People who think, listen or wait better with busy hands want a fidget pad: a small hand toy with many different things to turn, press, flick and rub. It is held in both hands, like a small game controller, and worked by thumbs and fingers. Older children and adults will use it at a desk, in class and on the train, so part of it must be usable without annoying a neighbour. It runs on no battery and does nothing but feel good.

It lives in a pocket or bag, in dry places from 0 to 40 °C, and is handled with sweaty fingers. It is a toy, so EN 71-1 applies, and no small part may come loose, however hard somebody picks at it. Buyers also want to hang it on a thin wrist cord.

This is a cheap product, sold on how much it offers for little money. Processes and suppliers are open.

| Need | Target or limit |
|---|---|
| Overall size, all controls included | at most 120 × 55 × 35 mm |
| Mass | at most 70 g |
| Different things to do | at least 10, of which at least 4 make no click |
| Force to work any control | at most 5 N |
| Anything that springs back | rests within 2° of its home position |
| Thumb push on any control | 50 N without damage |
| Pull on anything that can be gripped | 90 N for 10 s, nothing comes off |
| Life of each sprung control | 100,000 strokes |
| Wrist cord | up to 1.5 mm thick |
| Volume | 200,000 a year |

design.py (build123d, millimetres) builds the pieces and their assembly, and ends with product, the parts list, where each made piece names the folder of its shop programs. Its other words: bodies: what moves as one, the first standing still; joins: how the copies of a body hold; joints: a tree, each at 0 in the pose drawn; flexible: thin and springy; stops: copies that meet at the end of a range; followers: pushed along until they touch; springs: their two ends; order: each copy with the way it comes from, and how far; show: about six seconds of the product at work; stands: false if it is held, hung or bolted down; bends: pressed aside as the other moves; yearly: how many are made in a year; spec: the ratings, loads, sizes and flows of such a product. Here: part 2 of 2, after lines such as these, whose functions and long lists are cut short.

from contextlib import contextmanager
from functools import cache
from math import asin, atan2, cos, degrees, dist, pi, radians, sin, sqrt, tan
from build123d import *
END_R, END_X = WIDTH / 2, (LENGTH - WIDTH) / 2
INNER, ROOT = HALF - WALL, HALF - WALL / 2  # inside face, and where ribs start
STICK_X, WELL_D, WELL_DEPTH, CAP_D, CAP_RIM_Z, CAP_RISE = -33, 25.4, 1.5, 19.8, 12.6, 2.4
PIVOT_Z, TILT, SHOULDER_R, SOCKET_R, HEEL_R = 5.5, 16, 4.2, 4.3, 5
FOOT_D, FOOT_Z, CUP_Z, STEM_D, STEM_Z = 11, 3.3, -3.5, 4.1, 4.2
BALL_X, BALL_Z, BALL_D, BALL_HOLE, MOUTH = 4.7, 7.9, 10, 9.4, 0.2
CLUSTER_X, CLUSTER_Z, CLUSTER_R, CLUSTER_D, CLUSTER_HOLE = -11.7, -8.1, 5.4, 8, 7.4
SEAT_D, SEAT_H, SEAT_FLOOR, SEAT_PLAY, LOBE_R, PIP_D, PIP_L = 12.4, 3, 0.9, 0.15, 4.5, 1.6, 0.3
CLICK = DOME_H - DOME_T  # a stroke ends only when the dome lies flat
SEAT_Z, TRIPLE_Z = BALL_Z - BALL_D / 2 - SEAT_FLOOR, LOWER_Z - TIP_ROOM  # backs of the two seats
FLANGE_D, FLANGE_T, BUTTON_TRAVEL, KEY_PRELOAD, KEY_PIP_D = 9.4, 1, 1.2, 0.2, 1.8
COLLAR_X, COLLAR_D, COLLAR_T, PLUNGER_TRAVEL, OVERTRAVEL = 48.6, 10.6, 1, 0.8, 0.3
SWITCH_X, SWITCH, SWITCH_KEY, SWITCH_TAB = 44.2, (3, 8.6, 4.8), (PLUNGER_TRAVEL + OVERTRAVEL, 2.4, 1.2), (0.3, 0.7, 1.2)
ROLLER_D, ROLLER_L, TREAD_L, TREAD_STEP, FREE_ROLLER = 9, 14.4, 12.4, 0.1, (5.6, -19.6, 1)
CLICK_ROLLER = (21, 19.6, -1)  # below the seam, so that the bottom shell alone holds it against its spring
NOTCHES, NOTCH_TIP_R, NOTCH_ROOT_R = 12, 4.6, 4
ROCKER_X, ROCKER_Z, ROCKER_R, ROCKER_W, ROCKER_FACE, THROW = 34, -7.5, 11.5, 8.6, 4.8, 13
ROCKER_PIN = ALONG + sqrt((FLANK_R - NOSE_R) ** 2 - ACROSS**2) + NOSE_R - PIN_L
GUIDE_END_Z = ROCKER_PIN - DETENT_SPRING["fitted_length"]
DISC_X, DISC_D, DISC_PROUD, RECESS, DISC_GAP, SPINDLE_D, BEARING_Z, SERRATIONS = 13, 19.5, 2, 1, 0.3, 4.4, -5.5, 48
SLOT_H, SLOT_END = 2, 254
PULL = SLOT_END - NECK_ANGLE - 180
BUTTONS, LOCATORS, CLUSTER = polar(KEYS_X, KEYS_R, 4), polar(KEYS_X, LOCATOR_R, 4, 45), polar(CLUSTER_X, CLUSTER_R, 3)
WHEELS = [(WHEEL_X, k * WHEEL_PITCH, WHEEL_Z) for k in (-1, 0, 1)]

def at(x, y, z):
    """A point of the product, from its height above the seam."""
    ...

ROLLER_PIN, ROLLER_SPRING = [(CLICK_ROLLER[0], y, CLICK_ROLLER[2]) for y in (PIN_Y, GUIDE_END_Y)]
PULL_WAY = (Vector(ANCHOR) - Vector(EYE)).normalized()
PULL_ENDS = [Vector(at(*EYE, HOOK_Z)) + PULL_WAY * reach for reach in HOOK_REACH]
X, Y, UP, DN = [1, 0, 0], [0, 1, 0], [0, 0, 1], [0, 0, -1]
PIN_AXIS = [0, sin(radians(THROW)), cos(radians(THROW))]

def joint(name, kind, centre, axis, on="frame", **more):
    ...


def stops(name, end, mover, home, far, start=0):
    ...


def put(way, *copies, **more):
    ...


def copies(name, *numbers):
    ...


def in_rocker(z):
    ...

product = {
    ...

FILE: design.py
    "joints": [
        joint("joystick", "ball", (STICK_X, 0, PIVOT_Z), UP, range=[-TILT, TILT]),  # its socket is greased at assembly
        *[joint(f"wheel {n}", "hinge", w, Y) for n, w in enumerate(WHEELS, 1)],
        *[joint(f"button {n}", "slide", (*b, INNER), DN, range=[0, BUTTON_TRAVEL]) for n, b in enumerate(BUTTONS, 1)],
        joint("ball press", "slide", (BALL_X, 0, SEAT_Z), DN, range=[-SEAT_PLAY, CLICK]),
        joint("ball", "ball", (BALL_X, 0, BALL_Z), UP, "ball press", slack=True),
        joint("cluster press", "slide", (CLUSTER_X, 0, TRIPLE_Z), UP, range=[0, CLICK]),
        *[joint(f"cluster ball {n}", "ball", (*c, CLUSTER_Z), UP, "cluster press", slack=True) for n, c in enumerate(CLUSTER, 1)],
        joint("plunger", "slide", (COLLAR_X, 0, 0), [-1, 0, 0], range=[0, PLUNGER_TRAVEL]),
        joint("switch key", "slide", (SWITCH_X, 0, 0), [-1, 0, 0], range=[0, PLUNGER_TRAVEL]),
        joint("free roller", "hinge", FREE_ROLLER, X),
        joint("click roller", "hinge", CLICK_ROLLER, X, holds_by=["Detent pin-1", "Click roller-1"]),
        joint("roller pin", "slide", ROLLER_PIN, Y, range=[-0.6, 0.1]),  # both pins are greased at assembly, nose and guide
        joint("rocker", "hinge", (ROCKER_X, 0, ROCKER_Z), X, range=[0, 2 * THROW], holds_by=["Detent pin-2", "Bottom carrier-1"]),
        joint("rocker pin", "slide", (ROCKER_X, 0, ROCKER_Z), PIN_AXIS, "rocker", range=[-0.9, 0.1]),
        joint("pull", "hinge", (-END_X, 0, SLOT_H / 2), UP, range=[0, PULL]),  # its track is greased at assembly
        joint("turntable", "hinge", (DISC_X, 0, -INNER), UP),
    ],
    "stops": [
        *[s for n in (1, 2, 3, 4) for s in stops(f"button {n}", BUTTON_TRAVEL, f"Button-{n}", "Top shell-1", "Button mat-1")],
        *stops("ball press", CLICK, "Ball seat-1", "Top shell-1", "Snap dome-3", -SEAT_PLAY),
        *stops("cluster press", CLICK, "Cluster seat-1", "Bottom shell-1", "Snap dome-4"),
        *stops("plunger", PLUNGER_TRAVEL, "Plunger-1", "Top shell-1", "Top shell-1"),
        *stops("rocker", 2 * THROW, "Rocker-1", "Bottom carrier-1", "Bottom carrier-1"),
        *stops("pull", PULL, "Pull knob-1", "Top shell-1", "Top shell-1"),
    ],
    "followers": [
        {"joint": "roller pin", "between": ["Detent pin-1", "Click roller-1"], "toward": 1},
        {"joint": "rocker pin", "between": ["Detent pin-2", "Bottom carrier-1"], "toward": 1},
        {"joint": "switch key", "between": ["Click switch key-1", "Plunger-1"], "toward": -1},
    ],
    "bends": [["Button mat-1", b] for b in copies("Button", 1, 2, 3, 4)],  # the four domes bend too, and two of them lift the ball seats back
    "springs": [
        {"copy": "Joystick spring-1", "from": ["frame", at(STICK_X, 0, CUP_Z)], "to": ["joystick", at(STICK_X, 0, FOOT_Z)]},
        {"copy": "Detent spring-1", "from": ["frame", at(*ROLLER_SPRING)], "to": ["roller pin", at(*ROLLER_PIN)]},
        {"copy": "Detent spring-2", "from": ["rocker", in_rocker(GUIDE_END_Z)], "to": ["rocker pin", in_rocker(ROCKER_PIN)]},
        {"copy": "Pull spring-1", "from": ["pull", PULL_ENDS[0]], "to": ["frame", PULL_ENDS[1]]},
    ],
    "order": [
        {"group": "plate", "steps": [{"put": ["Backing plate-1"]}, put(UP, *copies("Snap dome", 1, 2))]},
        {"group": "wheels", "steps": [{"put": ["Axle-1"]}, put(Y, "Wheel-1"), put(Y, "Wheel-2"), put(Y, "Wheel-3")]},
        {"group": "pull", "steps": [{"put": ["Pull knob-1"]}, put(list(PULL_WAY), "Pull spring-1")]},
        {"group": "top carrier", "steps": [{"put": ["Top carrier-1"]}, put(UP, "Snap dome-3")]},
        {"group": "bottom carrier", "steps": [{"put": ["Bottom carrier-1"]}, put(DN, "Snap dome-4")]},
        {"group": "top half", "steps": [
            {"put": ["Top shell-1"]}, put(DN, *copies("Button", 1, 2, 3, 4)), put(DN, "Button mat-1"), put(DN, "@plate"), put(DN, "@wheels"),
            put(DN, "Ball-1"), put(DN, "Ball seat-1"), put(UP, "Joystick cap-1"), put(DN, "Joystick foot-1"), put(DN, "Screw-8"),
            put(DN, "Joystick spring-1"), put(DN, "@top carrier"), put(DN, *copies("Screw", 1, 2, 3))]},
        {"put": ["Bottom shell-1"]}, put(DN, "Turntable-1"), put(UP, "Turntable screw-1"),
        put(UP, "Rocker-1"), put(PIN_AXIS, "Detent spring-2"), put(PIN_AXIS, "Detent pin-2"),
        put(UP, *copies("Cluster ball", 1, 2, 3)), put(UP, "Cluster seat-1"), put(UP, "@bottom carrier"), put(UP, *copies("Screw", 4, 5, 6, 7)),
        put(Y, "Detent spring-1"), put(Y, "Detent pin-1"), put(UP, "Click roller-1", aside={"Detent pin-1": [0, -0.6, 0]}),
        put(UP, "Free roller-1", "Bump bar-1"), put(UP, "Click switch-1", "Click switch key-1"), put(UP, "Plunger-1"),
        put(UP, "@pull"), put(UP, "@top half"),
    ],
    "show": [
        {"move": {"joystick.tilt": TILT, "button 1": BUTTON_TRAVEL, "pull": PULL}, "seconds": 1},
        {"move": {"joystick.tilt": 0, "joystick.lean": TILT, "button 1": 0, "button 2": BUTTON_TRAVEL, "pull": 0}, "seconds": 0.7},
        {"move": {"joystick.lean": -TILT, "button 2": 0, "button 3": BUTTON_TRAVEL, "rocker": 2 * THROW}, "seconds": 0.7},
        {"move": {"joystick.lean": 0, "button 3": 0, "button 4": BUTTON_TRAVEL, "plunger": PLUNGER_TRAVEL, "rocker": 0}, "seconds": 0.7},
        {"move": {"button 4": 0, "plunger": 0, "ball press": CLICK, "cluster press": CLICK}, "seconds": 0.6},
        {"move": {"ball press": 0, "cluster press": 0, "ball.tilt": 45}, "seconds": 0.6},
        {"move": {"wheel 1": 90, "wheel 2": -90, "wheel 3": 90, "free roller": 90, "click roller": 3 * 360 / NOTCHES, "turntable": 90}, "seconds": 1},
    ],
    "spec": {
        "size": [109, 48, 30], "grams": 61,
        "work": [{"drive": "plunger", "by": "finger", "out": "switch key", "travel": PLUNGER_TRAVEL, "newtons": 1.5}],
        "loads": [
            *[{"on": c, "newtons": 90, "way": w} for c, w in (("Joystick cap-1", UP), ("Pull knob-1", [-1, 0, 0]), ("Turntable-1", DN))],  # the ten-second pull of the toy standard
            *[{"on": c, "newtons": 50, "way": w} for c, w in (  # a thumb's full force
                ("Joystick cap-1", DN), ("Wheel-2", DN), ("Ball-1", DN), ("Button-1", DN), ("Cluster ball-1", UP), ("Rocker-1", UP),
                ("Free roller-1", Y), ("Click roller-1", [0, -1, 0]), ("Plunger-1", [-1, 0, 0]))],
        ],
    },
}
